We supply modular leg components to orthopaedic workshops, which build them into finished artificial legs.
We need an energy-storing carbon fibre prosthetic foot, left, size 26, without its foot shell, for heavy wearers who walk actively outdoors.

1. Volume is 1,000 a year of this size and side. We aim at a cost of €300 each.
2. The wearer weighs up to 150 kg, so each step puts 1,470 N on the heel or the toes. The connection is rated for 2,940 N.
3. The foot must pass ISO 10328 and ISO 22675.
4. Under 1,230 N the heel should give about 13 mm and the toes about 25 mm, and both must spring back. There is no power supply.
5. With a stone under one side of the forefoot, that side should yield by itself.
6. The top connection is the modular adult pyramid: four faces at 14 degrees, 16 mm across the top and 11 mm high, on a dome of 25 mm radius.
7. From the floor to the top of the pyramid we have 180 mm.
8. The foot goes into our shell. Its cavity is 240 mm long, 70 mm wide at the ball and 58 mm at the heel. A web for sandal straps, 8 mm wide, reaches 20 mm back from the toe tips, 18 mm to the inner side of the centreline.
9. The leg should stand upright in shoes with a 10 mm heel. The receiver on the pyramid can correct a few degrees.
10. Mass without the shell: 460 g at most.
11. Sweat and rain get into the shell. The foot must not corrode or crack from them.
12. The workshop should be able to firm up the heel during a fitting, by hand and without dismantling the foot.
13. It must not creak in walking.

# The design

## What one step does

The wearer's weight is 150 × 9.81 = 1,470 N, and the rated load is twice that. A foot 228 mm long fits the 240 mm cavity. Its toe springs end 34.5 mm behind the front, 141 mm ahead of the pyramid's axis, so a step on the toes puts 1,470 × 0.141 = 207 N m into the connection. The heel touches the floor 38 mm behind the axis.

I count on a laminate of 110 GPa in bending that fails at 1.2% strain in compression. Each cure must show 80 MPa of shear strength between the plies, and I allow half of that for repeated steps.

## One thick spring or a closed triangle

The simplest foot is one J-shaped leaf from shank to toes, with a loose heel leaf. At the lower end of its ankle bend, 36 mm wide and 7.1 mm thick, a step gives 206 N m. That is 6 × 206,000 / (36 × 7.1²) = 680 MPa, or 0.62%. At the rated load it passes 1.2%. At 9 mm the leaf would hold, but be twice as stiff there, and the toes must give 25 mm.

So I close a triangle. A forefoot spring runs from shank to toes. An attachment spring nests behind it and ends at midfoot. A heel spring runs back from there, and an elastic sole ties toes and heel together like a bowstring. I estimate the sole's pull at 2.1 kN per step, still to be tested. At the forefoot spring's weakest place, a 4 mm hole 147.5 mm from the toe tips, the pull acts 25 mm below the leaf. It takes 53 N m off the 166 there. What remains strains the leaf by 0.47%, or 0.94% at the rated load.

The leaf thins to about 3 mm at the toes, as the moment does. A 0.8 mm slit runs forward from the hole, so each side of the forefoot bends by itself. An unsplit leaf could only twist.

## Carbon only where it springs

Carbon could be cut to the whole outline of the foot. The cost aim decides against it. All three leaves are at most 36 mm wide and curve in one plane only, which keeps tools and lay-up simple. The moulded sole gives the foot its outline: 63 mm at the ball, 52 mm at the heel, and a notch 10 mm wide at its bottom for the shell's web.

## The clamp under the pyramid

Two bolts from behind, M10 above and M8 below, pull both J leaves against an aluminium adapter. A toe load prises the leaves about the adapter's lower edge, 28.5 mm below the M10: 1,470 × 151 / 28.5 = 7.8 kN, against 20 kN of preload.

The same force shears the plies beside the M8's hole. There the forefoot spring is 12 mm thick and the attachment spring 8 mm, which leaves 494 mm². The peak is 1.5 × 7,800 / 494 = 24 MPa per step and 47 MPa at the rated load. Below the clamp the forefoot spring runs out to 8.7 mm, so that the ankle can still bend.

A screw down the pyramid's axis would be the easy fixing. An M8 would leave walls of 2 mm in a neck 12.4 mm across. The pyramid instead has a spigot 36 mm deep in the adapter. Its upper part is a 16 mm press fit, and the M10 screws into its lower part and locks it.

## The heel and its lever

The heel spring lies flat under the attachment spring for 27.6 mm behind two M6 screws. A heel load acts 75 mm behind that flat: 1,470 × 0.075 = 110 N m. Over 27.6 mm this pulls each screw with 2.0 kN, against about 6.5 kN of preload. A shorter flat would pull harder. The attachment spring, 6 mm thick here, is strained by 0.46%, and the heel spring, at 6.5 mm, by 0.39%.

A silicone wedge slides in between the two springs from behind and hangs on a button, so a thumb can change it.

## A sole held by its own tension

Screws through the sole would load small areas of a soft material. Instead, two hoods take the forefoot prongs and a lipped rim takes the heel spring. Hard caps fill these pockets and spread the pull.

The strap has about 180 mm² at midfoot, so 2.1 kN gives 12 MPa, against a yield of 27. It is dished under the midfoot screws' sleeves, which stand 1.8 mm clear at rest and land in the dish on their domes under load.

## Processes at a thousand a year

- The leaves are carbon and epoxy prepreg, cured in matched tools, trimmed and drilled.
- The sole (polyester elastomer, 72 Shore D), the caps (PA6-GF30), the button (PC) and the front cover (ABS) are injection moulded. The sole needs two slides for its pockets. The wedge is pressed.
- The adapter is turned and milled. The pyramid and the sleeves are turned from 420 stainless steel and hardened.
- The backing plate is laser cut, which saves a stamping tool.
- Bolts, screws and washers are bought.

## Sweat and noise

Carbon makes less noble metals corrode. The bolts, screws, washers and sleeves are therefore stainless, and the plate on the laminate is titanium. An M10 of grade 10.9 would bear 48 kN, but rust. In A4-80 it yields at 34.8 kN, against a pull of 7.8 × 4,480 / 1,470 = 23.8 kN at the toes' ultimate load. The adapter is 7075-T7351, a temper that resists stress corrosion, and is anodised, bore included. A die-cut polyester film, 1 mm thick, keeps the J leaves from rubbing along the slope.

## Assembly and service

1. Bond the caps, the button and the sleeves to their leaves.
2. Screw the heel spring under the attachment spring. Glue on the film and nest the forefoot spring.
3. Press the pyramid into the warmed adapter. Bolt the adapter, leaves and plate together, upper bolt first.
4. Push the hoods over the prongs. Stretch the sole 6 mm in a jig until its rim swings up behind the heel cap. The leaves are not bowed for this, because that would load the plies at midfoot.
5. Bond on the cover and push in the wedge.

There are no cables. A worn sole comes off in the same jig.

## Check against the brief

1. **Cost:** not costed. Quotes for the parts and tools must show whether €300 can be kept. Narrow leaves, a sole without fasteners and a laser-cut plate serve it.
2. **Loads:** missed on paper at the sole's pockets, the rest to be tested. The leaves stay below their strain limit at 2,940 N. The edge of the M8's hole is estimated at 75 of 80 MPa, and the ends of the sole's pockets are estimated to pass its yield in spots already at 1,470 N. Those ends must become thicker and rounder until a step leaves them well below 27 MPa, because it repeats millions of times.
3. **Standards:** missed on paper, and to be tested. At ultimate loads of 4,480 N on the toes and 5,300 N on the heel, these simple sums put the forefoot and heel springs at 1.4% strain and the attachment spring at 1.7%, past their limit of 1.2%. The edge of the M8's hole would reach 114 of 80 MPa. The leaves must be thicker at these places, by an amount to be worked out, with longer bolts and screws to match, which costs grams and travel.
4. **Give:** the heel misses, at an estimated 6.6 mm of 13. The thick root that carries 150 kg costs the softness. A soft pad under the heel must give the missing 6.4 mm and what the thicker leaves take; its thickness has to be worked out, and the shank must lean back further by the angle at which the pad tips it forward. The toes come to about 23 mm of 25, and to less with thicker leaves, to be worked out and tested.
5. **Uneven ground:** to be tested. Leaf and sole are both split.
6. **Pyramid:** met, with four faces at 14 degrees, 11 mm high, on a dome of 25 mm radius. The 16 mm are where the faces would reach the top; a bevel there takes their last 0.4 mm.
7. **Height:** met without the shell, 162 mm of 180. The shell's floor and the heel's pad must share the other 18, so we need the floor's thickness from the buyer.
8. **Shell:** met, 228 × 63 mm in 240 × 70, and 52 mm of 58 at the heel. The web, 8 mm wide and 20 long, has room in a notch 10 mm wide and 25 deep.
9. **Shoe heel:** met. The shank leans back 3 degrees barefoot, which a heel of 8 mm cancels. The receiver takes the last degree.
10. **Mass:** missed, at an estimated 550 g. The built-up shanks and the metal clamp are the price of the load. Would the buyer accept this, and some more for thicker leaves, the sole's thicker ends and the heel's pad?
11. **Sweat:** missed on paper at the 420 steel, the rest to be tested. Every bolt, screw and washer is stainless, the plate is titanium and the adapter is anodised. But only that coat parts its aluminium from the carbon, and the 420 steel of the sleeves and the pyramid pits in salt. A glass ply under the adapter and a more resistant steel for the sleeves and the pyramid have to be worked out.
12. **Heel adjustment:** the wedge changes by hand, but the effect misses. The soft one takes only about 0.3 mm off the heel's travel. Harder wedges are needed. Their load on the springs has to be worked out, and a thumb must still be able to snap them onto the button.
13. **Creaking:** to be tested. The film covers only the slope; above it the J leaves lie bare on each other. If they creak, it must run on up to the clamp, with room made for it between them.

The model below has none of these changes yet. The sole's pockets and all three leaves hold up its release, because a wearer could fall if one breaks.

design.py (build123d, millimetres) builds the pieces and their assembly, and ends with product, the parts list, where each made piece names the folder of its shop programs. Its other words: bodies: what moves as one, the first standing still; joins: how the copies of a body hold; joints: a tree, each at 0 in the pose drawn; followers: pushed along until they touch; order: each copy with the way it comes from, and how far; show: about six seconds of the product at work; pushed: stays until it is moved on; bends: pressed aside as the other moves; part_of: the larger machine; limbs: a latch, tab or flap that bends as part of its piece; carries: the load of its use; yearly: how many are made in a year; spec: the ratings, loads, sizes and flows of such a product; turn: leaves its place by turning; tolerances: datums, sizes and fits that matter, by piece.

FILE: design.py
"""Energy-storing carbon prosthetic foot, left, size 26, without its shell.

The toes point to -Y and the outer side is +X. The foot stands on ball and heel.
Three carbon leaves and a polyester sole close into a sprung triangle; every axis is a flexure.
"""
import functools
from math import acos, cos, radians, sin, sqrt, tan

from build123d import *


# ---- Stance
LEAN = 3                    # the shank leans back while the heel has no block under it
DOME_AT = (175.3, 151)      # y, z of the pyramid's foot
SLOPE = 12                  # of the midfoot joint
MIDFOOT_AT = (100.5, 14.2)  # y, z of the attachment spring's lower front edge

# ---- Forefoot and attachment springs
LEAF_W = 36
FORE_SHANK_T = 12
ATTACH_SHANK_T = 8
JOINT_T = 6                 # the attachment spring, along the slope
SHANK_Y, SHANK_TOP = 13, -13.5   # their front and top, from the pyramid's foot
THROAT_AT, THROAT_ANGLE, THROAT_T = (189, 69), 105, 9.2
THROAT_R, ANKLE_R, ANKLE_BACK_R = 50, 20, 27
RUN_OUT = 10                # degrees at which the forefoot spring's build-up runs out along the throat
INSTEP_AT, INSTEP_ANGLE = (100, 26.5), 13.5
TIP_AT, TIP_ANGLE, TIP_R = (34.5, 7.8), 5, 25   # upturned end of the prongs
FORE_TOP_W, FORE_SHOULDER = 31, -36
ATTACH_TOP_W, ATTACH_TAPER = 29, (-97, -72)
CORNER_R = 2                # at the leaves' tops and at the midfoot joint's front end
LINER_T, LINER_L = 1, 72
SLIT_W, RELIEF_D, RELIEF_Y = 0.8, 4, 147.5
PRONG_X, PRONG_TIP_W, PRONG_R = 11.5, 12, 1
PRONG_W = LEAF_W - 2 * PRONG_X
PRONG_Y, CROTCH_Y, CROTCH_R = 52, 62.5, 1.4

# ---- Heel spring. Its root lies flat on the attachment spring for 27.6 mm behind the screws, and this lever takes the heel's moment.
# 1470, 2940, 4480 and 5300 N on the heel shear it between the plies with 20, 40, 59 and 69 MPa at the worst spot (3 more without the wedge),
# and the attachment spring with 30, 45, 66 and 76. The laminate bears half of PLY_SHEAR in fatigue. The arch pulls its plies apart with
# 7 MPa at 1470 N and 29 at 5300 N, of about 50.
PLY_SHEAR = 80   # MPa: the least interlaminar shear strength at which a cure is passed, by short-beam coupons to ISO 14130
HEEL_T, HEEL_ARCH_R, HEEL_BACK_R = 6.5, 50, 60
FALL_AT, FALL_ANGLE = (175, 18.3), 14
FALL_T, FALL_TAPER, HEEL_BELLY_R = 5.4, 1, 70
HEEL_NOSE_R = 1.5   # the lower front edge is round up to the flanges, because the taut sole rises toward it under load
HEEL_END_AT, HEEL_END_T, HEEL_END_ANGLE = (213.5, 5.6), 3.5, 6
HEEL_END_R, HEEL_CORNER_R = 45, 6
HEEL_OVER, HEEL_BEVEL = 3.2, 2.5                                 # it runs on under the lip, and its 45 degree bevel takes the heel strike
HEEL_END_W, HEEL_TAPER_L = 30, 28                                # it narrows to clear the round root of the sole's rim

# ---- Midfoot screws and sleeves, all stainless because they lie in carbon. 8 N m preload each screw with 6.5 kN; its head breaks at 12.9 kN.
# 1470 N on the heel pull it with 1.9 kN and 5300 N with 6 kN at most, wedge or none; with preload and prying it then carries 6.8 and 10 kN.
MID_X, MID_Y = 8, 11
MID_SCREW = dict(d=6, pitch=1, length=12, head=13.44, key=4)   # ISO 10642 M6 x 12, A4-80
MID_HOLE, MID_SINK = 6.6, 0.3                       # the largest head of the standard lies so far under the friction layer
SLEEVE_D, SLEEVE_L, SLEEVE_HOLE = 8.8, HEEL_T - 0.3, 9   # bonded into the heel spring
FLANGE_D, FLANGE_T, FLANGE_RIM = 19, 3.2, 0.8       # under load these domes land in the sole's dish, and keep the laminate off it
FLANGE_FLAT, FLANGE_SINK = MID_X - 0.1, 0.6         # the two flanges lie flat to flat, and keep each other from turning
CHAMFER = 0.4

# ---- Shank bolts (ISO 4017, A4-80, at 40 and 20 N m), their washers (ISO 7092, A4) and plate
# The upper bolt has 1.5 d of laminate above its axis, about as much as beside it, and a socket passes between the heads.
# It is preloaded with 20 kN and yields at 34.8; 1470 N on the toes pull it with 7.8 kN, and 4480 N with 23.8.
# 1470, 2940 and 4480 N on the toes put 225, 450 and 680 N m into the clamp, and shear the leaves between the plies. The lower hole lies
# low, where the adapter's foot already bears, and leaves 494 mm2 beside it. There the forefoot spring has 22, 45 and 71 MPa across its
# width and the attachment spring 15, 31 and 48, of PLY_SHEAR. The hole's edge has 35 MPa at each step and 75 at the rated 2940 N.
END_DISTANCE, BOLT_SPACING = 15, 22.5   # from the leaves' tops to the upper bolt, and on to the lower one
UPPER = dict(z=SHANK_TOP - END_DISTANCE, d=10, pitch=1.5, length=40, flats=16, head=6.4, hole=10.5, washer=(10.5, 18))
LOWER = dict(z=UPPER["z"] - BOLT_SPACING, d=8, pitch=1.25, length=35, flats=13, head=5.3, hole=8.5, washer=(8.4, 15))
BOLTS = (UPPER, LOWER)
LOWER_TAP, LOWER_DRILL, VENT_D = 13.5, 15.5, 3   # the lower bolt's hole in the adapter: only its vent comes out, under the cover
WASHER_T = 1.6
PLATE_W, PLATE_T, PLATE_R, PLATE_PLAY = 22, 2, 3, 0.4
PLATE_TOP, PLATE_FOOT = UPPER["z"] + UPPER["d"], LOWER["z"] - LOWER["d"]   # it ends above the leaf's bend
PLATE_H, PLATE_Z = PLATE_TOP - PLATE_FOOT, (PLATE_TOP + PLATE_FOOT) / 2

# ---- Adapter, from the top of its dome
ADAPTER_H = 60
DOME_R, COLLAR_D = 25, 20   # the dome is the seat for the receiver of the modular adult pyramid system
DOME_Z = -sqrt(DOME_R**2 - (COLLAR_D / 2) ** 2)
BAND_TOP, BAND_FOOT, DOME_BLEND = -6.3, -13, 2
NOSE, WAIST, TAIL = (10.2, -22), (18.8, 0), (13, 18.8)   # each side of the band is an arc through these
FRONT_AT, FRONT_ANGLE = (-13.2, -18), 13
SCOOP_ANGLE, SCOOP_R, FLARE_ANGLE = 28, 3.5, 45
FOOT_FRONT, FOOT_SIDE, FOOT_TOP = (12, -8.2), (18.8, -1), -55.6
FOOT_CORNER_R, FOOT_R = 4, 3
FLANK_X, FLANK_TAPER, FLANK_R = 13, 3, 3
FLANK_TOP, FLANK_FOOT, FLANK_BACK = -16.3, -53, 9
FACET_FROM, FACET_TO, FACET_R = (13.6, -26.8, -16.9), (19.2, -17.8, -20.8), 8
COVER_TOP, COVER_L, COVER_TOP_W, COVER_FOOT_W, COVER_R = -18.7, 35, 22, 17.5, 2
COVER_T, COVER_EDGE, RECESS, COVER_PLAY = 1.6, 1.2, 0.4, 0.2

# ---- Pyramid: the modular adult size, 16 across the top
PYRAMID_W, PYRAMID_H, PYRAMID_ANGLE = 16, 11, 14
NECK_R, FLARE_R, FLAT_FOOT = 1, 3, 0.5
CROWN_D, BELLY_D, BELLY_Z, BELLY_R = 15.4, 18.6, 8, 5
COLLAR_L, COLLAR_PLAY, COLLAR_ANGLE = 2.5, 0.1, 28
# The spigot takes the leg's bending. Only its upper part is tight (H7/p6), where the dome and band are thick round it; its pilot is a
# slip fit (H7/f6, 0.016 to 0.045 of play) behind the adapter's unbroken front wall. It goes into the warmed adapter with retaining
# compound, which also seals the joint.
# Fit and compound hold 20 kN and 150 N m; the receiver's set screws pull with 9 kN. The upper shank bolt is screwed through the
# pilot and bears 28 kN in shear, so the pyramid can neither turn nor come out.
SPIGOT_D, SPIGOT_TIGHT, SPIGOT_R, SPIGOT_STEP = 16, 0.02, 0.8, -15.5
PILOT_D, PILOT_PLAY, PILOT_OVER = 15, 0.02, 7.5                        # it runs on so far past the upper bolt's axis
PILOT_TIP_D, PILOT_LEAD = 13, 4.5   # its end tapers as the adapter's front rakes, so that the wall there stays 2 thick
SPIGOT_END = UPPER["z"] - PILOT_OVER
SPIGOT_LEAD, BORE_CHAMFER, BORE_ROOM = 1.5, 0.6, 0.5
BORE_BAND, ANODISE = 0.018, 0.01   # H7 of both bores, and the coat, which closes each by its own thickness; they are drawn as coated
TOP_SCREW = dict(d=5, pitch=0.8, length=10, head=11.2, key=3)          # ISO 10642 M5 x 10, A4-80: it closes the thread for a puller
TOP_SINK, TOP_TAP, TOP_DRILL = 0.1, 12, 14.5

# ---- Base spring: side view (y, z), corners with their radius
SOLE = [(-2, 6.5), (10, 4.3), (22, 2.6), (40, 0.7), (63, 0.02), (84, 0.3), (102, 1.2), (120, 2.9), (138, 4.8),
        (157, 6.1), (176, 4.8), (195, 1.7), (213, 0.02), (230, 1.4)]
BALL_TOP = [(-2, 14), (12, 12.2), (30, 9.7), (50, 7.9), (68, 7.3), (105, 7.3)]
STEP = [(48.5, 24, 0), (52.5, 18.5, 6), (58.5, 8.4, 7), (66, 6.7, 6), (72, 5, 8)]   # back of the hoods
DECK = [(78, 5), (100, 6), (120, 7.8), (138, 9.8), (158, 11.3), (176, 10.1), (195, 7.1), (213, 5.4), (230, 6.4)]
RIM_TOP = [(146, 7.5, 0), (161, 12.9, 12), (195, 14.5, 150), (212, 16, 30), (232, 16, 0)]
# plan (x, y, radius): from the outer toe round the heel to the big toe, the middle finger and the slit
GAP_W, GAP_END_W, GAP_END = 4, 3, 129   # the slit ends behind the dish
OUTLINE = [(GAP_W / 2, 1, 2.6), (11.5, 3.4, 15), (22, 17, 45), (27.6, 38, 65), (27.6, 70, 110), (23, 104, 130),
           (24, 150, 400), (26.3, 202, 60), (23.4, 224.8, 12), (0, 229, 58), (-23.4, 224.8, 12), (-26.3, 202, 60),
           (-24.5, 150, 400), (-24, 102, 110), (-35.3, 56, 110), (-36.6, 22, 120), (-34.2, 1.5, 3), (-26, 0.5, 3),
           (-23.2, 25.3, 4.5), (-13.2, 25.3, 4.5), (-8.8, -0.3, 2.6), (-GAP_W / 2, -0.3, 2.6),
           (-GAP_W / 2, 90, 200), (-GAP_END_W / 2, GAP_END, 1.3), (GAP_END_W / 2, GAP_END, 1.3), (GAP_W / 2, 90, 200)]
DRAFT, EDGE_R, SOLE_R, DECK_R, BALL_END = 1, 2, 2.2, 0.8, 77
HOOD = [(25.8, 100, 0), (25.8, 42, 60), (22.3, 20.3, 10.5), (1, 17.2, 36), (-20, 25.3, 12), (-26.3, 39, 25), (-26.3, 100, 0)]
HOOD_Z, HOOD_DRAFT, HOOD_R, HOOD_FOOT_R = 5, 20, 5, 3
ROOF_AT, ROOF_ANGLE = (50, 20.2), 7.5
RIM = [(2, 25.2, 226.9), (8, 24.7, 226.1), (12.5, 24.1, 223.9), (16.5, 23.2, 220.2)]   # z, half width, rear end
RIM_FRONT, RIM_FRONT_W, RIM_R = 148, 45.6, 1.5
WELL_W, WELL_R, LIP, LIP_ANGLE = 38.5, 4.5, 0.5, 11
# The strap is dished under the sleeves and the heel spring's nose, and swells underneath to keep its section
DISH_AT, DISH_ANGLE, DISH_R = (110, 4.8), 5.5, 70
DISH_FLAT_W, DISH_SIDE_ANGLE, DISH_SIDE_R = 37, 35, 10
SWELL_R, SWELL_T = 110, 4.2
# inside the pockets
TOE_FLOOR, POCKET_PLAY = ((38, 8.1), -3), 0.3
TOE_CEILING = JOINT_T + LINER_T + 6.3   # over the midfoot joint's face, and parallel to it
TOE_ROOT_R, TOE_ROOF_R = 4, 1.2         # each toe pocket ends round at its floor and ceiling, because the sole's pull turns there
FORK_ROOM, WALL_END_X = 4, 3.2   # the inner walls stop short of the fork, which works forward under load
# The rim behind the heel pocket takes the sole's pull, with 17 MPa at its root for 1.65 kN. It is 9 thick, and round at its root, in its
# corners and under its lip
SEAT_L, SEAT_R, SEAT_CORNER_R, LIP_R = 7, 3.5, 9, 1.8
RIB, RIB_X, RIB_W = [(170, 8.5, 0), (183, 10, 10), (202, 6.4, 20), (207, 6, 0), (207, 4, 0)], 9, 2.4

# ---- Caps, which fill the pockets over the leaves' ends and spread the sole's pull over their noses
TOE_CAP_NOSE, TOE_CAP_END, TOE_CAP_R = 5, 51.5, 4
HEEL_CAP_NOSE, HEEL_CAP_T, HEEL_CAP_TONGUE = 4, 2.5, 1.6
HEEL_CAP_STEP, HEEL_CAP_END, HEEL_CAP_FOOT = 2, 5, 0.5
HOOK_LAND = 0.5   # the heel cap hooks under the leaf's bevel and ends in this land; the heel strike presses it on
CAP_PRELOAD, CAP_SQUEEZE = 0.5, 0.2   # oversize at the nose, which keeps the sole taut, and under the ceiling

# ---- Heel wedge and its retainer
WEDGE_W, WEDGE_TIP, WEDGE_END, WEDGE_HOLLOW, WEDGE_LAND = 35.6, 148, 175, 3, 1.2
WEDGE_SQUEEZE = 0.3   # at its rear end, running out to nothing at the tip, so that a thumb seats it
# The wedge hangs on a button by a keyhole, and so stays in when toe-off opens the gap by 2 mm.
BUTTON_Y, BUTTON_D, BUTTON_NECK, BUTTON_H, BUTTON_RIM = 66, 10, 7, 2.5, 0.6
BUTTON_PLAY, KEYHOLE_SNAP, FORK_END = 0.1, 0.5, 59

# ---- Flexures: root (y, z) and range. The laminate has 110 GPa in bending; it breaks at a strain of 1.5% in tension and 1.2% in compression.
# With the soft wedge, 1230 N lift the heel by 6.6 mm and the toes by 23; the heel runs through its 13 mm at 2600 N. On heel or forefoot, the
# leaves are strained by 0.45% at 1470 N, 0.8% at 2940 N and 1% at 4480 N (1.15% with only the ball on a stair's edge).
ANKLE_ROOT, ANKLE_RANGE = (195, 56), 5
HEEL_ROOT, HEEL_RANGE = (147, 20), 11
PRONG_ROOT, PRONG_RANGE = (RELIEF_Y, 33), 7
TOE_ROOT, SOLE_RANGE = (GAP_END - 1, 6.5), [-0.5, 11]

SHANK = Location((0, *DOME_AT), (-LEAN, 0, 0))
MIDFOOT = Location((0, *MIDFOOT_AT), (SLOPE, 0, 0))
HEEL_SEAT = Location((0, *HEEL_END_AT), (-HEEL_END_ANGLE, 0, 0))
SHANK_PLANE = Plane(SHANK * Rot(90, 0, 0))
FRONT = Location((0, FRONT_AT[0] + (FRONT_AT[1] - COVER_TOP) * tan(radians(FRONT_ANGLE)), COVER_TOP), (90 + FRONT_ANGLE, 0, 0))
SEAM = SHANK_Y + FORE_SHANK_T
BACK = SEAM + ATTACH_SHANK_T


# ---- Sketch helpers. A line is a point and an angle.
def way(angle):
    return Vector(cos(radians(angle)), sin(radians(angle)))


def beside(line, distance):
    """The parallel, so far to the left."""
    return Vector(line[0]) + way(line[1] + 90) * distance, line[1]


def meet(a, b):
    across = way(b[1] + 90)
    return Vector(a[0]) + way(a[1]) * ((Vector(b[0]) - Vector(a[0])).dot(across) / way(a[1]).dot(across))


def upright(y):
    return (y, 0), 90


def corner(a, b, radius=0):
    point = meet(a, b)
    return point.X, point.Y, radius


def corners(*sides):
    """Corners (x, y, radius) of a closed outline, from its sides: (line, radius at its end)."""
    return [corner(a, b, r) for (a, r), (b, _) in zip(sides, sides[1:] + sides[:1])]


def both_sides(half):
    return half + [(-x, y, r) for x, y, r in reversed(half) if x]


def rounded(points):
    """For each corner (x, y, radius): the start, middle, end and centre of its arc."""
    arcs = []
    for k, (x, y, r) in enumerate(points):
        p = Vector(x, y)
        if not r:
            arcs.append((p, None, p, None))
            continue
        a, b = ((Vector(q[:2]) - p).normalized() for q in (points[k - 1], points[(k + 1) % len(points)]))
        half, inward = acos(a.dot(b)) / 2, (a + b).normalized()
        centre = p + inward * (r / sin(half))
        arcs.append((p + a * (r / tan(half)), centre - inward * r, p + b * (r / tan(half)), centre))
    return arcs


def path(points, close=False):
    """Lines and arcs through corners (x, y, radius)."""
    arcs, edges = rounded(points), []
    for (start, middle, end, _), following in zip(arcs, arcs[1:] + arcs[:close]):
        if middle is not None:
            edges.append(Edge.make_three_point_arc(start, middle, end))
        edges.append(Edge.make_line(end, following[0]))
    return edges


def outline(points, plane=Plane.XY):
    """The face inside corners (x, y, radius)."""
    area = sum(a[0] * b[1] - a[1] * b[0] for a, b in zip(points, points[1:] + points[:1]))
    return plane * Face(Wire(path(points if area > 0 else points[::-1], close=True)))


def between(edges, z):
    """The side view of all that lies between a curve and the level z."""
    a, b = edges[0] @ 0, edges[-1] @ 1
    return Plane.YZ * Face(Wire([*edges, *Wire.make_polygon([b, (b.X, z), (a.X, z), a], close=False).edges()]))


# ---- The leaves in the side view
SHANK_FRONT, SHANK_MIDDLE, SHANK_REAR = (beside((DOME_AT, 90 - LEAN), -y) for y in (SHANK_Y, SEAM, BACK))
SHANK_END = beside((DOME_AT, -LEAN), SHANK_TOP)
THROAT = (THROAT_AT, THROAT_ANGLE)
THROAT_MIDDLE = (beside(THROAT, -THROAT_T)[0], THROAT_ANGLE - RUN_OUT)
THROAT_REAR = beside(THROAT_MIDDLE, -ATTACH_SHANK_T)
INSTEP = (INSTEP_AT, INSTEP_ANGLE)
JOINT, JOINT_END = (MIDFOOT_AT, SLOPE), (MIDFOOT_AT, SLOPE + 90)
TIP, TIP_END = (TIP_AT, TIP_ANGLE), (TIP_AT, SLOPE + 90)
FALL = (FALL_AT, -FALL_ANGLE)
FALL_UNDER = (beside(FALL, -FALL_T)[0], FALL_TAPER - FALL_ANGLE)
HEEL_END = (HEEL_END_AT, -HEEL_END_ANGLE)
HEEL_STOCK = beside((HEEL_END_AT, 90 - HEEL_END_ANGLE), -HEEL_OVER - 1)

FORE_PROFILE = corners(
    (TIP_END, 0), (TIP, TIP_R), (beside(JOINT, JOINT_T + LINER_T), ANKLE_BACK_R), (THROAT_MIDDLE, THROAT_R),
    (SHANK_MIDDLE, 0), (SHANK_END, 0), (SHANK_FRONT, THROAT_R), (THROAT, ANKLE_R), (INSTEP, 0))
ATTACH_PROFILE = corners(
    (JOINT_END, 0), (JOINT, ANKLE_BACK_R + LINER_T + ATTACH_SHANK_T), (THROAT_REAR, THROAT_R - ATTACH_SHANK_T), (SHANK_REAR, 0),
    (SHANK_END, 0), (SHANK_MIDDLE, THROAT_R), (THROAT_MIDDLE, ANKLE_BACK_R + LINER_T), (beside(JOINT, JOINT_T), 0))
HEEL_PROFILE = corners(
    (JOINT_END, 0), (JOINT, HEEL_ARCH_R), (FALL, HEEL_BACK_R), (beside(HEEL_END, HEEL_END_T), 0), (HEEL_STOCK, 0),
    (HEEL_END, HEEL_BACK_R), (FALL_UNDER, HEEL_BELLY_R), (beside(JOINT, -HEEL_T), HEEL_NOSE_R))


def along_slope(point):
    """How far a point of the side view lies behind the front end of the midfoot joint."""
    return (Vector(point) - Vector(MIDFOOT_AT)).dot(way(SLOPE))


TIP_S = along_slope(TIP_AT)
PRONG_S, CROTCH_S, RELIEF_S = (along_slope(meet(INSTEP, upright(y))) for y in (PRONG_Y, CROTCH_Y, RELIEF_Y))
FORE_PLAN = both_sides([(LEAF_W / 2, 150, 0), (LEAF_W / 2, PRONG_S, 0), (PRONG_X + PRONG_TIP_W / 2, TIP_S, PRONG_R),
                        (PRONG_X - PRONG_TIP_W / 2, TIP_S, PRONG_R), (PRONG_X - PRONG_W / 2, PRONG_S, 0), (0, CROTCH_S, CROTCH_R)])
# half widths up the shank, as (x, z) from the pyramid's foot
FORE_EDGE = [(LEAF_W / 2, FORE_SHOULDER), (FORE_TOP_W / 2, SHANK_TOP)]
ATTACH_EDGE = [(LEAF_W / 2, ATTACH_TAPER[0]), (ATTACH_TOP_W / 2, ATTACH_TAPER[1])]


def shank_cuts(edge):
    """What is cut from a J leaf's shank, seen from the front: both edges and the bolt holes."""
    corner_off = [(*edge[0], 0), (*edge[1], 0), (edge[1][0], 0, 0), (LEAF_W, 0, 0)]
    with BuildSketch(SHANK_PLANE) as cuts:
        add(outline(corner_off))
        mirror(about=Plane.YZ)
        for bolt in BOLTS:
            with Locations((0, bolt["z"])):
                Circle(bolt["hole"] / 2)
    return cuts.sketch


def top_corners(leaf):
    return leaf.edges().filter_by(SHANK.y_axis).group_by(SHANK.z_axis)[-1]


def front_corners(leaf):
    return leaf.edges().filter_by(MIDFOOT.z_axis).group_by(MIDFOOT.y_axis)[0]


def make_forefoot_spring():
    cuts = shank_cuts(FORE_EDGE)
    with BuildPart() as leaf:
        extrude(outline(FORE_PROFILE, Plane.YZ), LEAF_W / 2, both=True)
        extrude(cuts, 40, both=True, mode=Mode.SUBTRACT)
        fillet(top_corners(leaf), CORNER_R)
        extrude(outline(FORE_PLAN, Plane(MIDFOOT)), 150, both=True, mode=Mode.INTERSECT)
        with BuildSketch(Plane(MIDFOOT)):
            with Locations((0, RELIEF_S)):
                Circle(RELIEF_D / 2)
                Rectangle(SLIT_W, RELIEF_S - TIP_S, align=(Align.CENTER, Align.MAX))
        extrude(amount=20, mode=Mode.SUBTRACT)
    return leaf.part


def make_attachment_spring():
    cuts = shank_cuts(ATTACH_EDGE)
    with BuildPart() as leaf:
        extrude(outline(ATTACH_PROFILE, Plane.YZ), LEAF_W / 2, both=True)
        extrude(cuts, 40, both=True, mode=Mode.SUBTRACT)
        fillet(top_corners(leaf) + front_corners(leaf), CORNER_R)
        with Locations(*[MIDFOOT * Pos(x, MID_Y, JOINT_T) for x in (MID_X, -MID_X)]):
            CounterSinkHole(MID_HOLE / 2, MID_SCREW["head"] / 2 + MID_SINK, JOINT_T + 1, 90)
    return leaf.part


def heel_plan(grow, width, radius, length=150, plane=Plane.XY, flare=0):
    """The heel spring's end in plan, or what is parallel to it, about the middle of its rear edge; toward the front it widens by flare a side."""
    y = sqrt((HEEL_END_R + grow) ** 2 - (width / 2) ** 2) - HEEL_END_R
    ends = [(-width / 2, y), (-width / 2 - flare, -length), (width / 2 + flare, -length), (width / 2, y)]
    face = Face(Wire([*Wire.make_polygon(ends, close=False).edges(), Edge.make_three_point_arc(ends[-1], (0, grow), ends[0])]))
    return plane * face.fillet_2d(radius, face.vertices().group_by(Axis.Y)[-1])


def heel_end(plane=Plane.XY):
    """The heel spring's tapered end, with its edges run on past the leaf's width."""
    end = HEEL_END_R - sqrt((HEEL_END_R + HEEL_OVER) ** 2 - (HEEL_END_W / 2) ** 2)
    return heel_plan(HEEL_OVER, HEEL_END_W, HEEL_CORNER_R, 150, plane, (LEAF_W - HEEL_END_W) / 2 * (150 - end) / (HEEL_TAPER_L - end))


def make_heel_spring():
    bevel = HEEL_SEAT * heel_ring([(HEEL_OVER - HEEL_BEVEL - 1, -1), (HEEL_OVER + 1, -1), (HEEL_OVER + 1, HEEL_BEVEL + 1)])
    with BuildPart() as leaf:
        extrude(outline(HEEL_PROFILE, Plane.YZ), LEAF_W / 2, both=True)
        extrude(heel_end(Plane(HEEL_SEAT)), 40, both=True, mode=Mode.INTERSECT)
        add(bevel, mode=Mode.SUBTRACT)
        extrude(outline(both_sides([(LEAF_W / 2, 150, 0), (LEAF_W / 2, 0, CORNER_R)]), Plane(MIDFOOT)), 40, both=True, mode=Mode.INTERSECT)
        with Locations(*[MIDFOOT * Pos(x, MID_Y, 0) for x in (MID_X, -MID_X)]):
            Hole(SLEEVE_HOLE / 2, HEEL_T + 1)
    return leaf.part


# ---- Base spring
NOSE_S = TIP_S - TOE_CAP_NOSE


def cap_half_width(s):
    """A toe cap flares from its nose to the prong's full width."""
    return (PRONG_TIP_W + (PRONG_W - PRONG_TIP_W) * (s - NOSE_S) / (PRONG_S - NOSE_S)) / 2


@functools.cache
def toe_pockets():
    """The room for both prongs and their caps, open to the rear."""
    room = corners((TIP, 20), (TOE_FLOOR, 0), (upright(70), 0), (beside(JOINT, 30), 0), (beside(TIP_END, TOE_CAP_NOSE), TOE_ROOT_R))
    rear, flare = PRONG_S + 25, PRONG_S - FORK_ROOM
    wall_end = flare + (CROTCH_S - PRONG_S) * (1 - WALL_END_X / (PRONG_X - PRONG_W / 2))
    sides = [(PRONG_X + hand * (cap_half_width(s) + POCKET_PLAY), s, r) for hand, s, r in ((1, rear, 0), (1, NOSE_S, TOE_CAP_R), (-1, NOSE_S, TOE_CAP_R), (-1, flare, 0))]
    with BuildPart() as pockets:
        extrude(outline(both_sides(sides + [(WALL_END_X, wall_end, 0)]), Plane(MIDFOOT).offset(TOE_CEILING)), -30)
        fillet(pockets.faces().sort_by(MIDFOOT.z_axis)[-1].edges(), TOE_ROOF_R)
        extrude(outline(room, Plane.YZ), LEAF_W, both=True, mode=Mode.INTERSECT)
    return pockets.part


def heel_ring(section):
    """A section (y, z), swept along the heel spring's rear edge."""
    axis = Axis((0, -HEEL_END_R, 0), (0, 0, 1))
    return Solid.revolve(outline([(*p, 0) for p in section], Plane.YZ).rotate(axis, -40), 80, axis)


def lip_z(y):
    """Height of the heel pocket's ceiling over its seat."""
    return HEEL_END_T + HEEL_CAP_T + (HEEL_CAP_NOSE - y) * tan(radians(LIP_ANGLE))


def under_lip(nose, width, squeeze=0):
    """The round-edged shape of the heel pocket and of the cap that fills it, cut off square in front."""
    front, rear = -SEAT_L - 1, nose + 2
    with BuildPart() as room:
        extrude(heel_plan(nose, width, SEAT_CORNER_R, -front), 12)
        fillet(room.edges().group_by(Axis.Z)[0].sort_by(Axis.Y)[1:], SEAT_R)
        add(heel_ring([(rear, lip_z(rear) + squeeze), (rear, 20), (front - 1, 20), (front - 1, lip_z(front - 1) + squeeze)]), mode=Mode.SUBTRACT)
        fillet(room.edges(Select.NEW).sort_by(Axis.Y)[1:], LIP_R)
    return room.part


@functools.cache
def heel_pocket():
    """The room over the seat and under the lip, for the heel spring's end and its cap."""
    return HEEL_SEAT * under_lip(HEEL_CAP_NOSE, WELL_W)


def rim_section(z, half, end):
    plan = [(RIM_FRONT_W / 2, RIM_FRONT, 0), (half, 202, 60), (half - 2.6, end - 3, 10.5), (0, end + 1, 56)]
    return outline(both_sides(plan), Plane.XY.offset(z))


def barrel(drop, radius, reach, height):
    """A piece of a barrel that lies across the strap, with its belly so far under the dish's floor; reach is its angle each way."""
    side = ((DISH_FLAT_W / 2, 0), DISH_SIDE_ANGLE)
    section = both_sides([corner(side, ((0, height), 0)), (DISH_FLAT_W / 2, 0, DISH_SIDE_R)])
    axis = Axis((0, 0, radius), (1, 0, 0))
    return Location((0, *DISH_AT), (DISH_ANGLE, 0, 0)) * Pos(0, 0, -drop) * Solid.revolve(outline(section, Plane.XZ).rotate(axis, -reach), 2 * reach, axis)


@functools.cache
def base_skin():
    """The base spring before its pockets."""
    with BuildPart() as plan:
        extrude(outline(OUTLINE, Plane.XY.offset(-1)), 30, taper=DRAFT)
    with BuildPart() as hoods:
        extrude(outline(HOOD, Plane.XY.offset(HOOD_Z)), 23, taper=HOOD_DRAFT)
        split(bisect_by=Plane(Location((0, *ROOF_AT), (ROOF_ANGLE, 0, 0))), keep=Keep.BOTTOM)
        fillet(hoods.faces().sort_by(Axis.Z)[-1].edges().filter_by_position(Axis.Y, 0, BALL_END), HOOD_R)
    with BuildPart() as ball:
        extrude(between([Edge.make_spline(BALL_TOP)], -1), 50, both=True)
        add(hoods.part)
        fillet(ball.edges(Select.NEW).filter_by_position(Axis.Y, 0, BALL_END), HOOD_FOOT_R)
        add(plan.part, mode=Mode.INTERSECT)
        cut_edges = ball.edges(Select.NEW)
        split(bisect_by=Plane.XZ.offset(-BALL_END), keep=Keep.TOP)
        fillet([e for e in ball.edges() if e in cut_edges and e.center().Z > 1], EDGE_R)
    with BuildPart() as rim:
        loft([rim_section(*row) for row in RIM])
        extrude(between(path(RIM_TOP), 30), 50, both=True, mode=Mode.SUBTRACT)
        fillet(rim.edges(Select.NEW).filter_by_position(Axis.Y, RIM_FRONT + 1, 230), RIM_R)
        extrude(between([Edge.make_spline([(y, z + 3) for y, z in SOLE])], -10), 50, both=True, mode=Mode.SUBTRACT)
        well = heel_plan(-LIP, WELL_W, WELL_R, plane=Plane(HEEL_SEAT).offset(-12))
        extrude(well, 30, dir=Plane(HEEL_SEAT).z_dir, mode=Mode.SUBTRACT)
    with BuildPart() as swelling:
        add(barrel(SWELL_T, SWELL_R, 11.5, 2.6))
        add(plan.part, mode=Mode.INTERSECT)
    with BuildPart() as base:
        add(plan.part)
        split(bisect_by=Plane.XZ.offset(-BALL_END), keep=Keep.BOTTOM)
        add(ball.part)
        extrude(between([Edge.make_spline(SOLE)], -10), 50, both=True, mode=Mode.SUBTRACT)
        fillet(base.edges(Select.NEW).sort_by(Axis.X), SOLE_R)
        step = path(STEP + [(*DECK[0], 0)])
        deck = Edge.make_spline(DECK, [step[-1] % 1, way(5)])
        extrude(between([*step, deck], 40), 50, both=True, mode=Mode.SUBTRACT)
        fillet(base.edges(Select.NEW).sort_by(Axis.X), DECK_R)
        add([rim.part, swelling.part])
    return base.part


def make_base_spring():
    skin, pockets = base_skin(), [toe_pockets(), heel_pocket(), barrel(0, DISH_R, 18, 4)]
    with BuildPart() as base:
        add(skin)
        extrude(heel_plan(0, WELL_W + 2, SEAT_R / 2, SEAT_L, Plane(HEEL_SEAT).offset(SEAT_R)), SEAT_R + 3, dir=-Plane(HEEL_SEAT).z_dir)
        for x in (-RIB_X, 0, RIB_X):
            extrude(outline(RIB, Plane.YZ.offset(x)), RIB_W / 2, both=True)
        add(pockets, mode=Mode.SUBTRACT)
    return base.part


# ---- Caps, wedge and liner
CAP_TOP = TOE_CEILING + CAP_SQUEEZE
TOE_CAP_PROFILE = corners(
    (beside(TIP_END, TOE_CAP_NOSE + CAP_PRELOAD), TOE_ROOT_R), (TIP, 0), (TIP_END, 0), (INSTEP, 0),
    ((meet(INSTEP, upright(TOE_CAP_END)), SLOPE + 90), 0), (beside(JOINT, 30), 0))
HEEL_CAP_SECTION = [(-HEEL_CAP_END, HEEL_CAP_FOOT), (10, HEEL_CAP_FOOT), (10, 10), (1, lip_z(-LIP) + 1.5), (-HEEL_CAP_STEP, lip_z(-LIP) - 1),
                    (-HEEL_CAP_STEP - 0.3, HEEL_END_T + HEEL_CAP_TONGUE), (-HEEL_CAP_END, HEEL_END_T + HEEL_CAP_TONGUE)]


def make_toe_cap():
    plan = both_sides([(cap_half_width(s), s, r) for s, r in ((PRONG_S + 5, 0), (NOSE_S - CAP_PRELOAD, TOE_CAP_R))])
    with BuildPart() as cap:
        extrude(outline(plan, Plane(MIDFOOT).offset(CAP_TOP)), -12, taper=DRAFT)
        fillet(cap.faces().sort_by(MIDFOOT.z_axis)[-1].edges(), TOE_ROOF_R)
        extrude(outline(TOE_CAP_PROFILE, Plane.YZ), LEAF_W / 2, both=True, mode=Mode.INTERSECT)
    return cap.part


def heel_cap_mouth():
    """The room in the heel cap: the leaf's end, and all under it ahead of the hook."""
    leaf, top = HEEL_SEAT.inverse() * make_heel_spring(), HEEL_CAP_FOOT + HOOK_LAND
    hook = HEEL_OVER - HEEL_BEVEL + top
    with BuildPart() as mouth:
        extrude(heel_end(), HEEL_END_T, both=True)
        add(heel_ring([(hook, top), (-SEAT_L, top), (-SEAT_L, -1), (hook, -1)]), mode=Mode.INTERSECT)
        add(leaf)
    return mouth.part


def make_heel_cap():
    nose, mouth = under_lip(HEEL_CAP_NOSE + CAP_PRELOAD, WELL_W - 2 * POCKET_PLAY, CAP_SQUEEZE), heel_cap_mouth()
    with BuildPart() as cap:
        add(nose)
        add(heel_ring(HEEL_CAP_SECTION), mode=Mode.INTERSECT)
        add(mouth, mode=Mode.SUBTRACT)
    return cap.part


def button(grow=0, room=0):
    """Half the retainer's section, from the attachment spring down."""
    rim, neck, low = BUTTON_D / 2 + grow, BUTTON_NECK / 2 + grow, -BUTTON_H - room
    return [(0, low, 0), (rim, low, 0), (rim, BUTTON_RIM - BUTTON_H, 0), (neck, 0, 0)]


def make_heel_wedge():
    tip, top = meet(JOINT, upright(WEDGE_TIP)), meet(beside(JOINT, WEDGE_SQUEEZE), upright(WEDGE_END))
    foot = meet(FALL, upright(WEDGE_END + 0.6))
    upper, lower = top - (0, WEDGE_LAND), foot + (0, WEDGE_LAND)
    *_, arch_end, centre = rounded(HEEL_PROFILE)[1]
    toe = Vector(WEDGE_TIP, centre.Y + sqrt(HEEL_ARCH_R**2 - (WEDGE_TIP - centre.X) ** 2))
    seat, throat = (half + [(half[-1][0], 1, 0), (0, 1, 0)] for half in (button(BUTTON_PLAY, 2 * BUTTON_PLAY), button(-KEYHOLE_SNAP, BUTTON_PLAY)))
    at_button = Plane.XZ.offset(-BUTTON_Y)
    with BuildPart() as wedge:
        with BuildSketch(Plane(MIDFOOT.inverse() * Location(Plane.YZ))):
            with BuildLine():
                Polyline(toe, tip, top, upper)
                SagittaArc(lower, upper, WEDGE_HOLLOW)
                Polyline(lower, foot, arch_end)
                RadiusArc(toe, arch_end, HEEL_ARCH_R)
            make_face()
        extrude(amount=WEDGE_W / 2, both=True)
        # keyhole: the button's seat, the throat through which it snaps, and a fork that leads it in
        revolve(outline(seat, at_button), Axis((0, BUTTON_Y, 0), (0, 0, 1)), mode=Mode.SUBTRACT)
        extrude(outline(both_sides(throat[1:-1]), at_button), BUTTON_Y, mode=Mode.SUBTRACT)
        fork = [(BUTTON_D, FORK_END - 3 * BUTTON_D, 0), (BUTTON_D / 2 + 0.2, FORK_END, 1)]
        extrude(outline(both_sides(fork)), 10, both=True, mode=Mode.SUBTRACT)
    return wedge.part


def make_wedge_retainer():
    with BuildPart() as stop:
        revolve(outline(button() + [(0, 0, 0)], Plane.XZ), Axis.Z)
    return stop.part


def make_friction_layer():
    with BuildPart() as liner:
        with BuildSketch():
            RectangleRounded(LEAF_W, LINER_L, CORNER_R)
        extrude(amount=LINER_T)
    return liner.part


# ---- Adapter and pyramid
FRONT_CUT = corners((((NOSE[1], BAND_FOOT), -SCOOP_ANGLE), SCOOP_R), ((FRONT_AT, 90 + FRONT_ANGLE), SCOOP_R),
                    (((FOOT_FRONT[1], FOOT_TOP), FLARE_ANGLE), 0), (upright(NOSE[1] - 4), 0))
FOOT_CUT = both_sides([(*FOOT_FRONT, FOOT_CORNER_R), (*FOOT_SIDE, 0), (25, FOOT_SIDE[1], 0), (25, -25, 0)])
FOOT_CUT_TOP = FLANK_FOOT + FLANK_R
FLANK = Location((FLANK_X, FLANK_BACK, FLANK_TOP), (0, FLANK_TAPER, 0))   # upper rear corner of the +X pocket's floor
FLANK_H = FLANK_TOP - FLANK_FOOT
BLEND_Z = BAND_TOP + DOME_BLEND
BLEND_AT = Vector(sqrt((DOME_R + DOME_BLEND) ** 2 - (BLEND_Z - DOME_Z) ** 2), BLEND_Z)   # centre of the blend at the dome's foot
BORE_FLOOR = SPIGOT_END - BORE_ROOM
BORE = [(COLLAR_D / 2, 0, 0), (COLLAR_D / 2, -COLLAR_L, 0), (SPIGOT_D / 2 + BORE_CHAMFER, -COLLAR_L, 0), (SPIGOT_D / 2, -COLLAR_L - BORE_CHAMFER, 0),
        (SPIGOT_D / 2, SPIGOT_STEP - BORE_ROOM, 0), (PILOT_D / 2, SPIGOT_STEP - BORE_ROOM - SPIGOT_LEAD, 0),
        (PILOT_D / 2, BORE_FLOOR + PILOT_LEAD, 0), (PILOT_TIP_D / 2, BORE_FLOOR, 0), (0, BORE_FLOOR, 0)]
# bolt, diameter and depth: the upper hole ends in the bore, where its bolt passes on into the pilot; the lower one is tapped
ADAPTER_HOLES = ((UPPER, UPPER["hole"], SHANK_Y - PILOT_D / 4), (LOWER, LOWER["d"], LOWER_TAP))


def dome_line(reach):
    """The dome and its blend as (radius, z), from the collar out to a radius on top of the band."""
    centre, top, flat = Vector(0, DOME_Z), Vector(COLLAR_D / 2, 0), Vector(BLEND_AT.X, BAND_TOP)
    foot = centre + (BLEND_AT - centre).normalized() * DOME_R
    arcs = [Edge.make_three_point_arc(a, about + ((a + b) / 2 - about).normalized() * r, b)
            for a, b, about, r in ((top, foot, centre, DOME_R), (foot, flat, BLEND_AT, DOME_BLEND))]
    return [*arcs, Edge.make_line(flat, (reach, BAND_TOP))]


def cover_plan(grow=0):
    return both_sides([(COVER_TOP_W / 2 + grow, grow, COVER_R + grow), (COVER_FOOT_W / 2 + grow, -COVER_L - grow, COVER_R + grow)])

def make_adapter():
    reach = 2 * DOME_R
    core = [(reach, BAND_TOP, 0), (reach, -2 * ADAPTER_H, 0), (0, -2 * ADAPTER_H, 0), *reversed(BORE)]
    turned = Plane.XZ * Face(Wire([*dome_line(reach), *path(core)]))
    with BuildPart() as flank:
        with Locations(FLANK):
            Box(20, 40, FLANK_H, align=(Align.MIN, Align.MAX, Align.MAX))
        fillet(flank.edges(), FLANK_R)
    with BuildPart() as body:
        with BuildSketch(Plane.XY.offset(-ADAPTER_H)):
            with BuildLine():
                ThreePointArc(NOSE, WAIST, TAIL)
                mirror(about=Plane.YZ)
                Line(NOSE, (-NOSE[0], NOSE[1]))
                Line(TAIL, (-TAIL[0], TAIL[1]))
            make_face()
        extrude(amount=ADAPTER_H + 1)
        revolve(turned, Axis.Z, mode=Mode.INTERSECT)
        with Locations((0, SHANK_Y, BAND_FOOT)):  # seat of the leaves, under the band's overhang
            Box(50, 20, ADAPTER_H, align=(Align.CENTER, Align.MIN, Align.MAX), mode=Mode.SUBTRACT)
        extrude(outline(FRONT_CUT, Plane.YZ), 25, both=True, mode=Mode.SUBTRACT)
        extrude(outline(FOOT_CUT, Plane.XY.offset(-ADAPTER_H)), ADAPTER_H + FOOT_CUT_TOP, mode=Mode.SUBTRACT)
        fillet(body.edges().group_by(Axis.Z)[0], FOOT_R)  # the leaf rolls onto this round and meets no edge
        add([flank.part, flank.part.mirror(Plane.YZ)], mode=Mode.SUBTRACT)
        for hand in (1, -1):  # facets under the corners of the nose
            a, b = (Vector(hand * x, y, z) for x, y, z in (FACET_FROM, FACET_TO))
            with Locations(Plane((a + b) / 2, z_dir=b - a)):
                Cylinder(FACET_R, 4 * (b - a).length, mode=Mode.SUBTRACT)
        extrude(outline(cover_plan(COVER_PLAY), Plane(FRONT).offset(-RECESS)), COVER_T, mode=Mode.SUBTRACT)
        for bolt, d, depth in ADAPTER_HOLES:
            with Locations(Location((0, SHANK_Y, bolt["z"]), (-90, 0, 0))):
                CounterSinkHole(d / 2, d / 2 + CHAMFER, depth, 90)
        with Locations(Location((0, SHANK_Y, LOWER["z"]), (-90, 0, 0))):  # core hole and vent
            Hole((LOWER["d"] - LOWER["pitch"]) / 2, LOWER_DRILL)
            Hole(VENT_D / 2, 2 * SHANK_Y)
    return body.part


COLLAR_R, SPIGOT_HALF, PILOT_HALF = (COLLAR_D - COLLAR_PLAY) / 2, (SPIGOT_D + SPIGOT_TIGHT) / 2, (PILOT_D - PILOT_PLAY) / 2
PYRAMID_FACE = ((PYRAMID_W / 2, PYRAMID_H), 90 - PYRAMID_ANGLE)
PYRAMID_HEAD = [(CROWN_D / 2, PYRAMID_H, 0), (BELLY_D / 2, BELLY_Z, BELLY_R),
                corner(((BELLY_D / 2, BELLY_Z), 90 - PYRAMID_ANGLE), ((COLLAR_R, 0), -COLLAR_ANGLE), NECK_R), (COLLAR_R, 0, 0)]
PYRAMID_SPIGOT = [(COLLAR_R, CHAMFER - COLLAR_L, 0), (COLLAR_R - CHAMFER, -COLLAR_L, 0), (SPIGOT_HALF, -COLLAR_L, SPIGOT_R),
                  (SPIGOT_HALF, SPIGOT_STEP, 0), (PILOT_HALF, SPIGOT_STEP - SPIGOT_LEAD, 2 * SPIGOT_R),
                  (PILOT_HALF, SPIGOT_END + PILOT_LEAD, 0), (PILOT_TIP_D / 2, SPIGOT_END, 0)]
SPIGOT_HOLE = Location((0, PILOT_HALF, UPPER["z"]), (-90, 0, 0))
PYRAMID_FLAT = corners((((0, PYRAMID_H + 1), 0), 0), (PYRAMID_FACE, FLARE_R), (((0, FLAT_FOOT), 0), 0), (upright(COLLAR_D), 0))


def make_pyramid():
    with BuildPart() as pyramid:
        revolve(outline([(0, PYRAMID_H, 0), *PYRAMID_HEAD, *PYRAMID_SPIGOT, (0, SPIGOT_END, 0)], Plane.XZ), Axis.Z)
        for turn in range(0, 360, 90):  # the four faces on which the receiver's set screws bear
            extrude(outline(PYRAMID_FLAT, Plane.XZ.rotated((0, 0, turn))), COLLAR_D, both=True, mode=Mode.SUBTRACT)
        with Locations(SPIGOT_HOLE):  # tapped for the upper shank bolt
            Hole(UPPER["d"] / 2, PILOT_D + 1)
        with Locations((0, 0, PYRAMID_H)):
            CounterSinkHole(TOP_SCREW["d"] / 2, TOP_SCREW["head"] / 2 + TOP_SINK, TOP_TAP, 90)
            Hole((TOP_SCREW["d"] - TOP_SCREW["pitch"]) / 2, TOP_DRILL)
    return pyramid.part


def make_front_cover():
    with BuildPart() as cover:
        extrude(outline(cover_plan()), COVER_T, taper=DRAFT)
        fillet(cover.edges().group_by(Axis.Z)[-1], COVER_EDGE)
    return cover.part


def make_backing_plate():
    with BuildPart() as plate:
        with BuildSketch():
            RectangleRounded(PLATE_W, PLATE_H, PLATE_R)
            for bolt in BOLTS:
                with Locations((0, bolt["z"] - PLATE_Z)):
                    Circle((bolt["d"] + PLATE_PLAY) / 2, mode=Mode.SUBTRACT)
        extrude(amount=PLATE_T)
    return plate.part


SLEEVE = [(SLEEVE_D / 2 - CHAMFER, SLEEVE_L, 0), (SLEEVE_D / 2, SLEEVE_L - CHAMFER, 0), (SLEEVE_D / 2, 0, 0),
          (FLANGE_D / 2, 0, 0), (FLANGE_D / 2, -FLANGE_RIM, 0)]
FLANGE_DOME_R = (FLANGE_D**2 / 4 + (FLANGE_T - FLANGE_RIM) ** 2) / (2 * (FLANGE_T - FLANGE_RIM))


def make_flanged_sleeve():
    with BuildPart() as sleeve:
        with BuildSketch(Plane.XZ):
            with BuildLine():
                Polyline((0, -FLANGE_T), (0, SLEEVE_L), *(p[:2] for p in SLEEVE))
                RadiusArc(SLEEVE[-1][:2], (0, -FLANGE_T), FLANGE_DOME_R)
            make_face()
        revolve(axis=Axis.Z)
        split(bisect_by=Plane.YZ.offset(-FLANGE_FLAT), keep=Keep.TOP)
        with Locations(Location((0, 0, -FLANGE_T), (180, 0, 0))):  # the thread's mouth is sunk, so that it can't scratch the sole
            CounterSinkHole(MID_SCREW["d"] / 2, MID_SCREW["d"] / 2 + FLANGE_SINK, FLANGE_T + SLEEVE_L, 90)
    return sleeve.part


# ---- Standard parts
def hex_bolt(d, length, flats, head, **_):
    crown = [(0, 0, 0), (flats, 0, 0), (flats, head - flats / 2 * tan(radians(30)), 0), (flats / 2, head, 0), (0, head, 0)]
    with BuildPart() as bolt:
        with BuildSketch():
            RegularPolygon(flats / 2, 6, major_radius=False, rotation=30)
        extrude(amount=head)
        revolve(outline(crown, Plane.XZ), Axis.Z, mode=Mode.INTERSECT)
        Cylinder(d / 2, length, align=(Align.CENTER, Align.CENTER, Align.MAX))
        chamfer(bolt.edges().sort_by(Axis.Z)[0], 0.6)
    return bolt.part


def flat_washer(bore, outside):
    with BuildPart() as ring:
        Cylinder(outside / 2, WASHER_T, align=(Align.CENTER, Align.CENTER, Align.MIN))
        Hole(bore / 2)
    return ring.part


def countersunk_screw(d, length, head, key, **_):
    shape = [(0, 0), (head / 2, 0), (d / 2, (d - head) / 2), (d / 2, 0.1 * d - length), (0.4 * d, -length), (0, -length)]
    with BuildPart() as screw:
        revolve(outline([(*p, 0) for p in shape], Plane.XZ), Axis.Z)
        with BuildSketch():
            RegularPolygon(key / 2, 6, major_radius=False)
        extrude(amount=-0.44 * d, mode=Mode.SUBTRACT)
    return screw.part


def behind(bolt, depth):
    """On the axis of a shank bolt, so far behind the attachment spring."""
    return SHANK * Location((0, BACK + depth, bolt["z"]), (-90, 0, 0))


if __name__ == "__main__":
    toe_cap, sleeve, screw = make_toe_cap(), make_flanged_sleeve(), countersunk_screw(**MID_SCREW)
    assembly = Compound(children=[
        Location() * make_base_spring(),  # Base spring-1
        Location() * make_forefoot_spring(),  # Forefoot spring-1
        Location() * make_attachment_spring(),  # Attachment spring-1
        Location() * make_heel_spring(),  # Heel spring-1
        *[Pos(x, 0, 0) * toe_cap for x in (PRONG_X, -PRONG_X)],  # Toe cap
        HEEL_SEAT * make_heel_cap(),  # Heel cap-1
        MIDFOOT * make_heel_wedge(),  # Heel wedge-1
        MIDFOOT * Pos(0, BUTTON_Y, 0) * make_wedge_retainer(),  # Wedge retainer-1
        MIDFOOT * Pos(0, LINER_L / 2, JOINT_T) * make_friction_layer(),  # Friction layer-1
        *[MIDFOOT * Pos(0, MID_Y, -HEEL_T) * Rot(0, 0, turn) * Pos(MID_X, 0, 0) * sleeve for turn in (0, 180)],  # Flanged sleeve
        *[MIDFOOT * Pos(x, MID_Y, JOINT_T - MID_SINK) * screw for x in (MID_X, -MID_X)],  # Midfoot screw, thread lock
        SHANK * make_adapter(),  # Adapter-1
        SHANK * make_pyramid(),  # Pyramid-1
        SHANK * Pos(0, 0, PYRAMID_H - TOP_SINK) * countersunk_screw(**TOP_SCREW),  # Pyramid screw, thread lock-1
        SHANK * FRONT * Pos(0, 0, -RECESS) * make_front_cover(),  # Front cover-1
        SHANK * Location((0, BACK + PLATE_T, PLATE_Z), (90, 0, 0)) * make_backing_plate(),  # Backing plate-1
        behind(UPPER, PLATE_T) * flat_washer(*UPPER["washer"]),  # Upper washer-1
        behind(LOWER, PLATE_T) * flat_washer(*LOWER["washer"]),  # Lower washer-1
        behind(UPPER, PLATE_T + WASHER_T) * hex_bolt(**UPPER),  # Upper bolt, thread lock-1
        behind(LOWER, PLATE_T + WASHER_T) * hex_bolt(**LOWER),  # Lower bolt, thread lock-1
    ])


def toward(angle):
    """A direction in the side view."""
    return [0, way(angle).X, way(angle).Y]


def flexure(name, piece, low, high, root, sense, travel, carries=()):
    return {"name": name, "of": piece + "-1", "box": [low, high], "at": [0, *root], "axis": [sense, 0, 0], "range": travel, "with": list(carries)}


ANKLE, ANKLE_REAR = "Forefoot spring-ankle", "Attachment spring-ankle"
HEEL, HEEL_SOLE = "Heel spring-heel", "Base spring-heel"
OUTER_PRONG, INNER_PRONG = "Forefoot spring-outer prong", "Forefoot spring-inner prong"
OUTER_TOE, INNER_TOE = "Base spring-outer toe", "Base spring-inner toe"
SHANK_BOLTS = ["Upper bolt, thread lock-1", "Lower bolt, thread lock-1"]
WASHERS = ["Upper washer-1", "Lower washer-1"]
SHANK_BOX = [-LEAF_W, 170, ANKLE_ROOT[1]], [LEAF_W, 210, DOME_AT[1]]

CARBON = {"material": "bakelite", "grade": "carbon fibre and epoxy prepreg, 60% fibre, T700 class", "finish": "#20211e plastic"}
POLYESTER = {"material": "TPE", "grade": "TPC-ET polyester elastomer, 72 Shore D, 550 MPa in tension, yield 27 MPa", "finish": "#2b2f32 plastic"}
ALLOY = {"material": "aluminium 7075-T6", "grade": "aluminium 7075-T7351", "finish": "#3a4043 anodised aluminium"}
CAP = {"material": "PA6-GF30", "finish": "black plastic"}
STAINLESS = {"material": "stainless steel 316", "finish": "stainless steel"}

product = {
    "name": "Carbon prosthetic foot",
    "yearly": 1000,   # of this size and side
    "pieces": {
        "Base spring": {"folder": "base_spring", **POLYESTER},
        "Forefoot spring": {"folder": "forefoot_spring", **CARBON},
        "Attachment spring": {"folder": "attachment_spring", **CARBON},
        "Heel spring": {"folder": "heel_spring", **CARBON},
        "Toe cap": {"folder": "toe_cap", **CAP},
        "Heel cap": {"folder": "heel_cap", **CAP},
        "Friction layer": {"folder": "friction_layer", "material": "PET", "finish": "#9fb0b5 plastic"},
        "Heel wedge": {"folder": "heel_wedge", "material": "silicone", "finish": "#d3e0ea plastic"},
        "Wedge retainer": {"folder": "wedge_retainer", "material": "PC", "finish": "clear"},
        "Adapter": {"folder": "adapter", **ALLOY},
        "Pyramid": {"folder": "pyramid", "material": "stainless steel 420", "finish": "stainless steel"},
        "Front cover": {"folder": "front_cover", "material": "ABS", "finish": "black plastic"},
        "Backing plate": {"folder": "backing_plate", "material": "titanium grade 2", "finish": "titanium"},   # light, and as noble as the carbon
        "Flanged sleeve": {"folder": "flanged_sleeve", "material": "stainless steel 420", "finish": "stainless steel"},
        "Midfoot screw, thread lock": {"bought": "ISO10642 M6x12 A4-80", **STAINLESS},
        "Pyramid screw, thread lock": {"bought": "ISO10642 M5x10 A4-80", **STAINLESS},
        "Upper bolt, thread lock": {"bought": "ISO4017 M10x40 A4-80", **STAINLESS},
        "Lower bolt, thread lock": {"bought": "ISO4017 M8x35 A4-80", **STAINLESS},
        "Upper washer": {"bought": "ISO 7092 washer 10.5 x 18 x 1.6, A4, 200 HV", **STAINLESS, "grams": 2.1},
        "Lower washer": {"bought": "ISO 7092 washer 8.4 x 15 x 1.6, A4, 200 HV", **STAINLESS, "grams": 1.5},
    },
    "bodies": {"midfoot": ["Attachment spring-1"]},
    "joins": [["Toe cap-1", "Forefoot spring-1", "glue"], ["Toe cap-2", "Forefoot spring-1", "glue"], ["Heel cap-1", "Heel spring-1", "glue"],
              ["Wedge retainer-1", "Attachment spring-1", "glue"], ["Friction layer-1", "Attachment spring-1", "glue"],
              ["Flanged sleeve-1", "Heel spring-1", "glue"], ["Flanged sleeve-2", "Heel spring-1", "glue"],
              ["Front cover-1", "Adapter-1", "glue"], ["Pyramid-1", "Adapter-1", "press"]],
    # No motors, cables or boards: the wearer's weight works every axis, and the leaves spring back.
    "joints": [],
    "limbs": [
        flexure(ANKLE, "Forefoot spring", *SHANK_BOX, ANKLE_ROOT, 1, [-ANKLE_RANGE, ANKLE_RANGE],
                ["Adapter-1", "Pyramid-1", "Pyramid screw, thread lock-1", "Front cover-1", "Backing plate-1", *WASHERS, *SHANK_BOLTS]),
        flexure(ANKLE_REAR, "Attachment spring", *SHANK_BOX, ANKLE_ROOT, 1, [-ANKLE_RANGE, ANKLE_RANGE]),
        flexure(HEEL, "Heel spring", [-40, HEEL_ROOT[0], -1], [40, 230, 30], HEEL_ROOT, 1, [0, HEEL_RANGE], ["Heel cap-1"]),
        flexure(HEEL_SOLE, "Base spring", [-40, HEEL_ROOT[0], -1], [40, 230, 30], HEEL_ROOT, 1, SOLE_RANGE),   # it rides on the leaf; the arch stretches
        flexure(OUTER_PRONG, "Forefoot spring", [0, 20, 0], [40, RELIEF_Y, 45], PRONG_ROOT, -1, [0, PRONG_RANGE], ["Toe cap-1"]),
        flexure(INNER_PRONG, "Forefoot spring", [-40, 20, 0], [0, RELIEF_Y, 45], PRONG_ROOT, -1, [0, PRONG_RANGE], ["Toe cap-2"]),
        flexure(OUTER_TOE, "Base spring", [0, -1, -1], [40, TOE_ROOT[0], 30], TOE_ROOT, -1, SOLE_RANGE),
        flexure(INNER_TOE, "Base spring", [-40, -1, -1], [0, TOE_ROOT[0], 30], TOE_ROOT, -1, SOLE_RANGE)],
    "followers": [{"joint": ANKLE_REAR, "between": [ANKLE_REAR, ANKLE], "toward": 1},
                  *({"joint": sole, "between": [sole, leaf], "pushed": True}
                    for sole, leaf in ((HEEL_SOLE, HEEL), (OUTER_TOE, OUTER_PRONG), (INNER_TOE, INNER_PRONG)))],
    "bends": [["Heel wedge-1", HEEL], [OUTER_TOE, "Toe cap-1"], [INNER_TOE, "Toe cap-2"]],
    "order": [
        {"put": ["Attachment spring-1"]},
        {"put": ["Wedge retainer-1"], "from": toward(SLOPE - 90), "travel": 10},
        {"group": "heel", "steps": [
            {"put": ["Heel spring-1"]},
            {"put": ["Heel cap-1"], "from": toward(15), "travel": 15},
            *({"put": [f"Flanged sleeve-{n}"], "from": toward(SLOPE - 90), "travel": 15} for n in (1, 2))]},
        {"put": ["@heel"], "from": toward(SLOPE - 90), "travel": 20},
        {"put": ["Midfoot screw, thread lock-1", "Midfoot screw, thread lock-2"], "from": toward(SLOPE + 90), "travel": 20},
        {"put": ["Friction layer-1"], "from": toward(SLOPE + 90), "travel": 15},
        {"group": "forefoot", "steps": [
            {"put": ["Forefoot spring-1"]},
            {"put": ["Toe cap-1", "Toe cap-2"], "from": toward(135), "travel": 15}]},
        {"put": ["@forefoot"], "from": toward(140), "travel": 40},
        {"group": "adapter", "steps": [
            {"put": ["Adapter-1"]},
            {"put": ["Pyramid-1"], "from": toward(90 - LEAN), "travel": 40},   # a jig holds its faces square to the leaves' seat
            {"put": ["Pyramid screw, thread lock-1"], "from": toward(90 - LEAN), "travel": 30}]},
        {"put": ["@adapter"], "from": toward(180 - LEAN), "travel": 30},
        {"put": ["Backing plate-1"], "from": toward(-LEAN), "travel": 15},
        {"put": WASHERS, "from": toward(-LEAN), "travel": 15},
        *({"put": [bolt], "from": toward(-LEAN), "travel": 40} for bolt in SHANK_BOLTS),
        # With the hoods over the prongs, a jig hooks the rim's lip and stretches the sole 6 mm, until the rim swings up behind the heel cap.
        {"put": ["Base spring-1"], "turn": {"at": [0, 35, 9], "axis": [1, 0, 0], "angle": -3}, "from": toward(180 + SLOPE), "travel": 40},
        {"put": ["Front cover-1"], "from": toward(180 + FRONT_ANGLE - LEAN), "travel": 15},
        {"put": ["Heel wedge-1"], "from": toward(SLOPE), "travel": 45},
    ],
    "show": [
        {"move": {HEEL: HEEL_RANGE, ANKLE: -ANKLE_RANGE}, "seconds": 1},
        {"move": {HEEL: 0, ANKLE: 0}, "seconds": 0.9},
        {"move": {ANKLE: ANKLE_RANGE, OUTER_PRONG: PRONG_RANGE, INNER_PRONG: PRONG_RANGE}, "seconds": 1.1},
        {"move": {ANKLE: 0, OUTER_PRONG: 0, INNER_PRONG: 0}, "seconds": 0.7},
        {"move": {OUTER_PRONG: PRONG_RANGE / 2}, "seconds": 0.7},
        {"move": {OUTER_PRONG: 0, INNER_PRONG: PRONG_RANGE / 2}, "seconds": 0.9},
        {"move": {INNER_PRONG: 0}, "seconds": 0.7}],
    "carries": [{"on": ["Pyramid-1"], "newtons": 2940}],
    # The pyramid's fits: spigot 16 H7/p6, pilot 15 H7/f6, and a collar that stays clear. The bores are gauged after anodising.
    "tolerances": {
        "Adapter": {"general": "ISO 2768-mK", "features": [
            {"at": [SPIGOT_D / 2, 0, SPIGOT_STEP / 2], "size": "H7", "ra": 0.8},
            {"at": [PILOT_D / 2, 0, UPPER["z"]], "size": "H7", "ra": 0.8},
            {"at": [COLLAR_D / 2, 0, -COLLAR_L / 2], "size": "H8"}]},
        "Pyramid": {"general": "ISO 2768-mK", "features": [
            {"at": [SPIGOT_HALF, 0, SPIGOT_STEP / 2], "size": [-0.002, 0.009], "ra": 0.4},
            {"at": [PILOT_HALF, 0, UPPER["z"]], "size": [-0.007, 0.004], "ra": 0.4},
            {"at": [COLLAR_R, 0, -COLLAR_L / 2], "size": "js10"}]}},
    "part_of": "prosthetic leg",
    "spec": {"grams": 460},
}
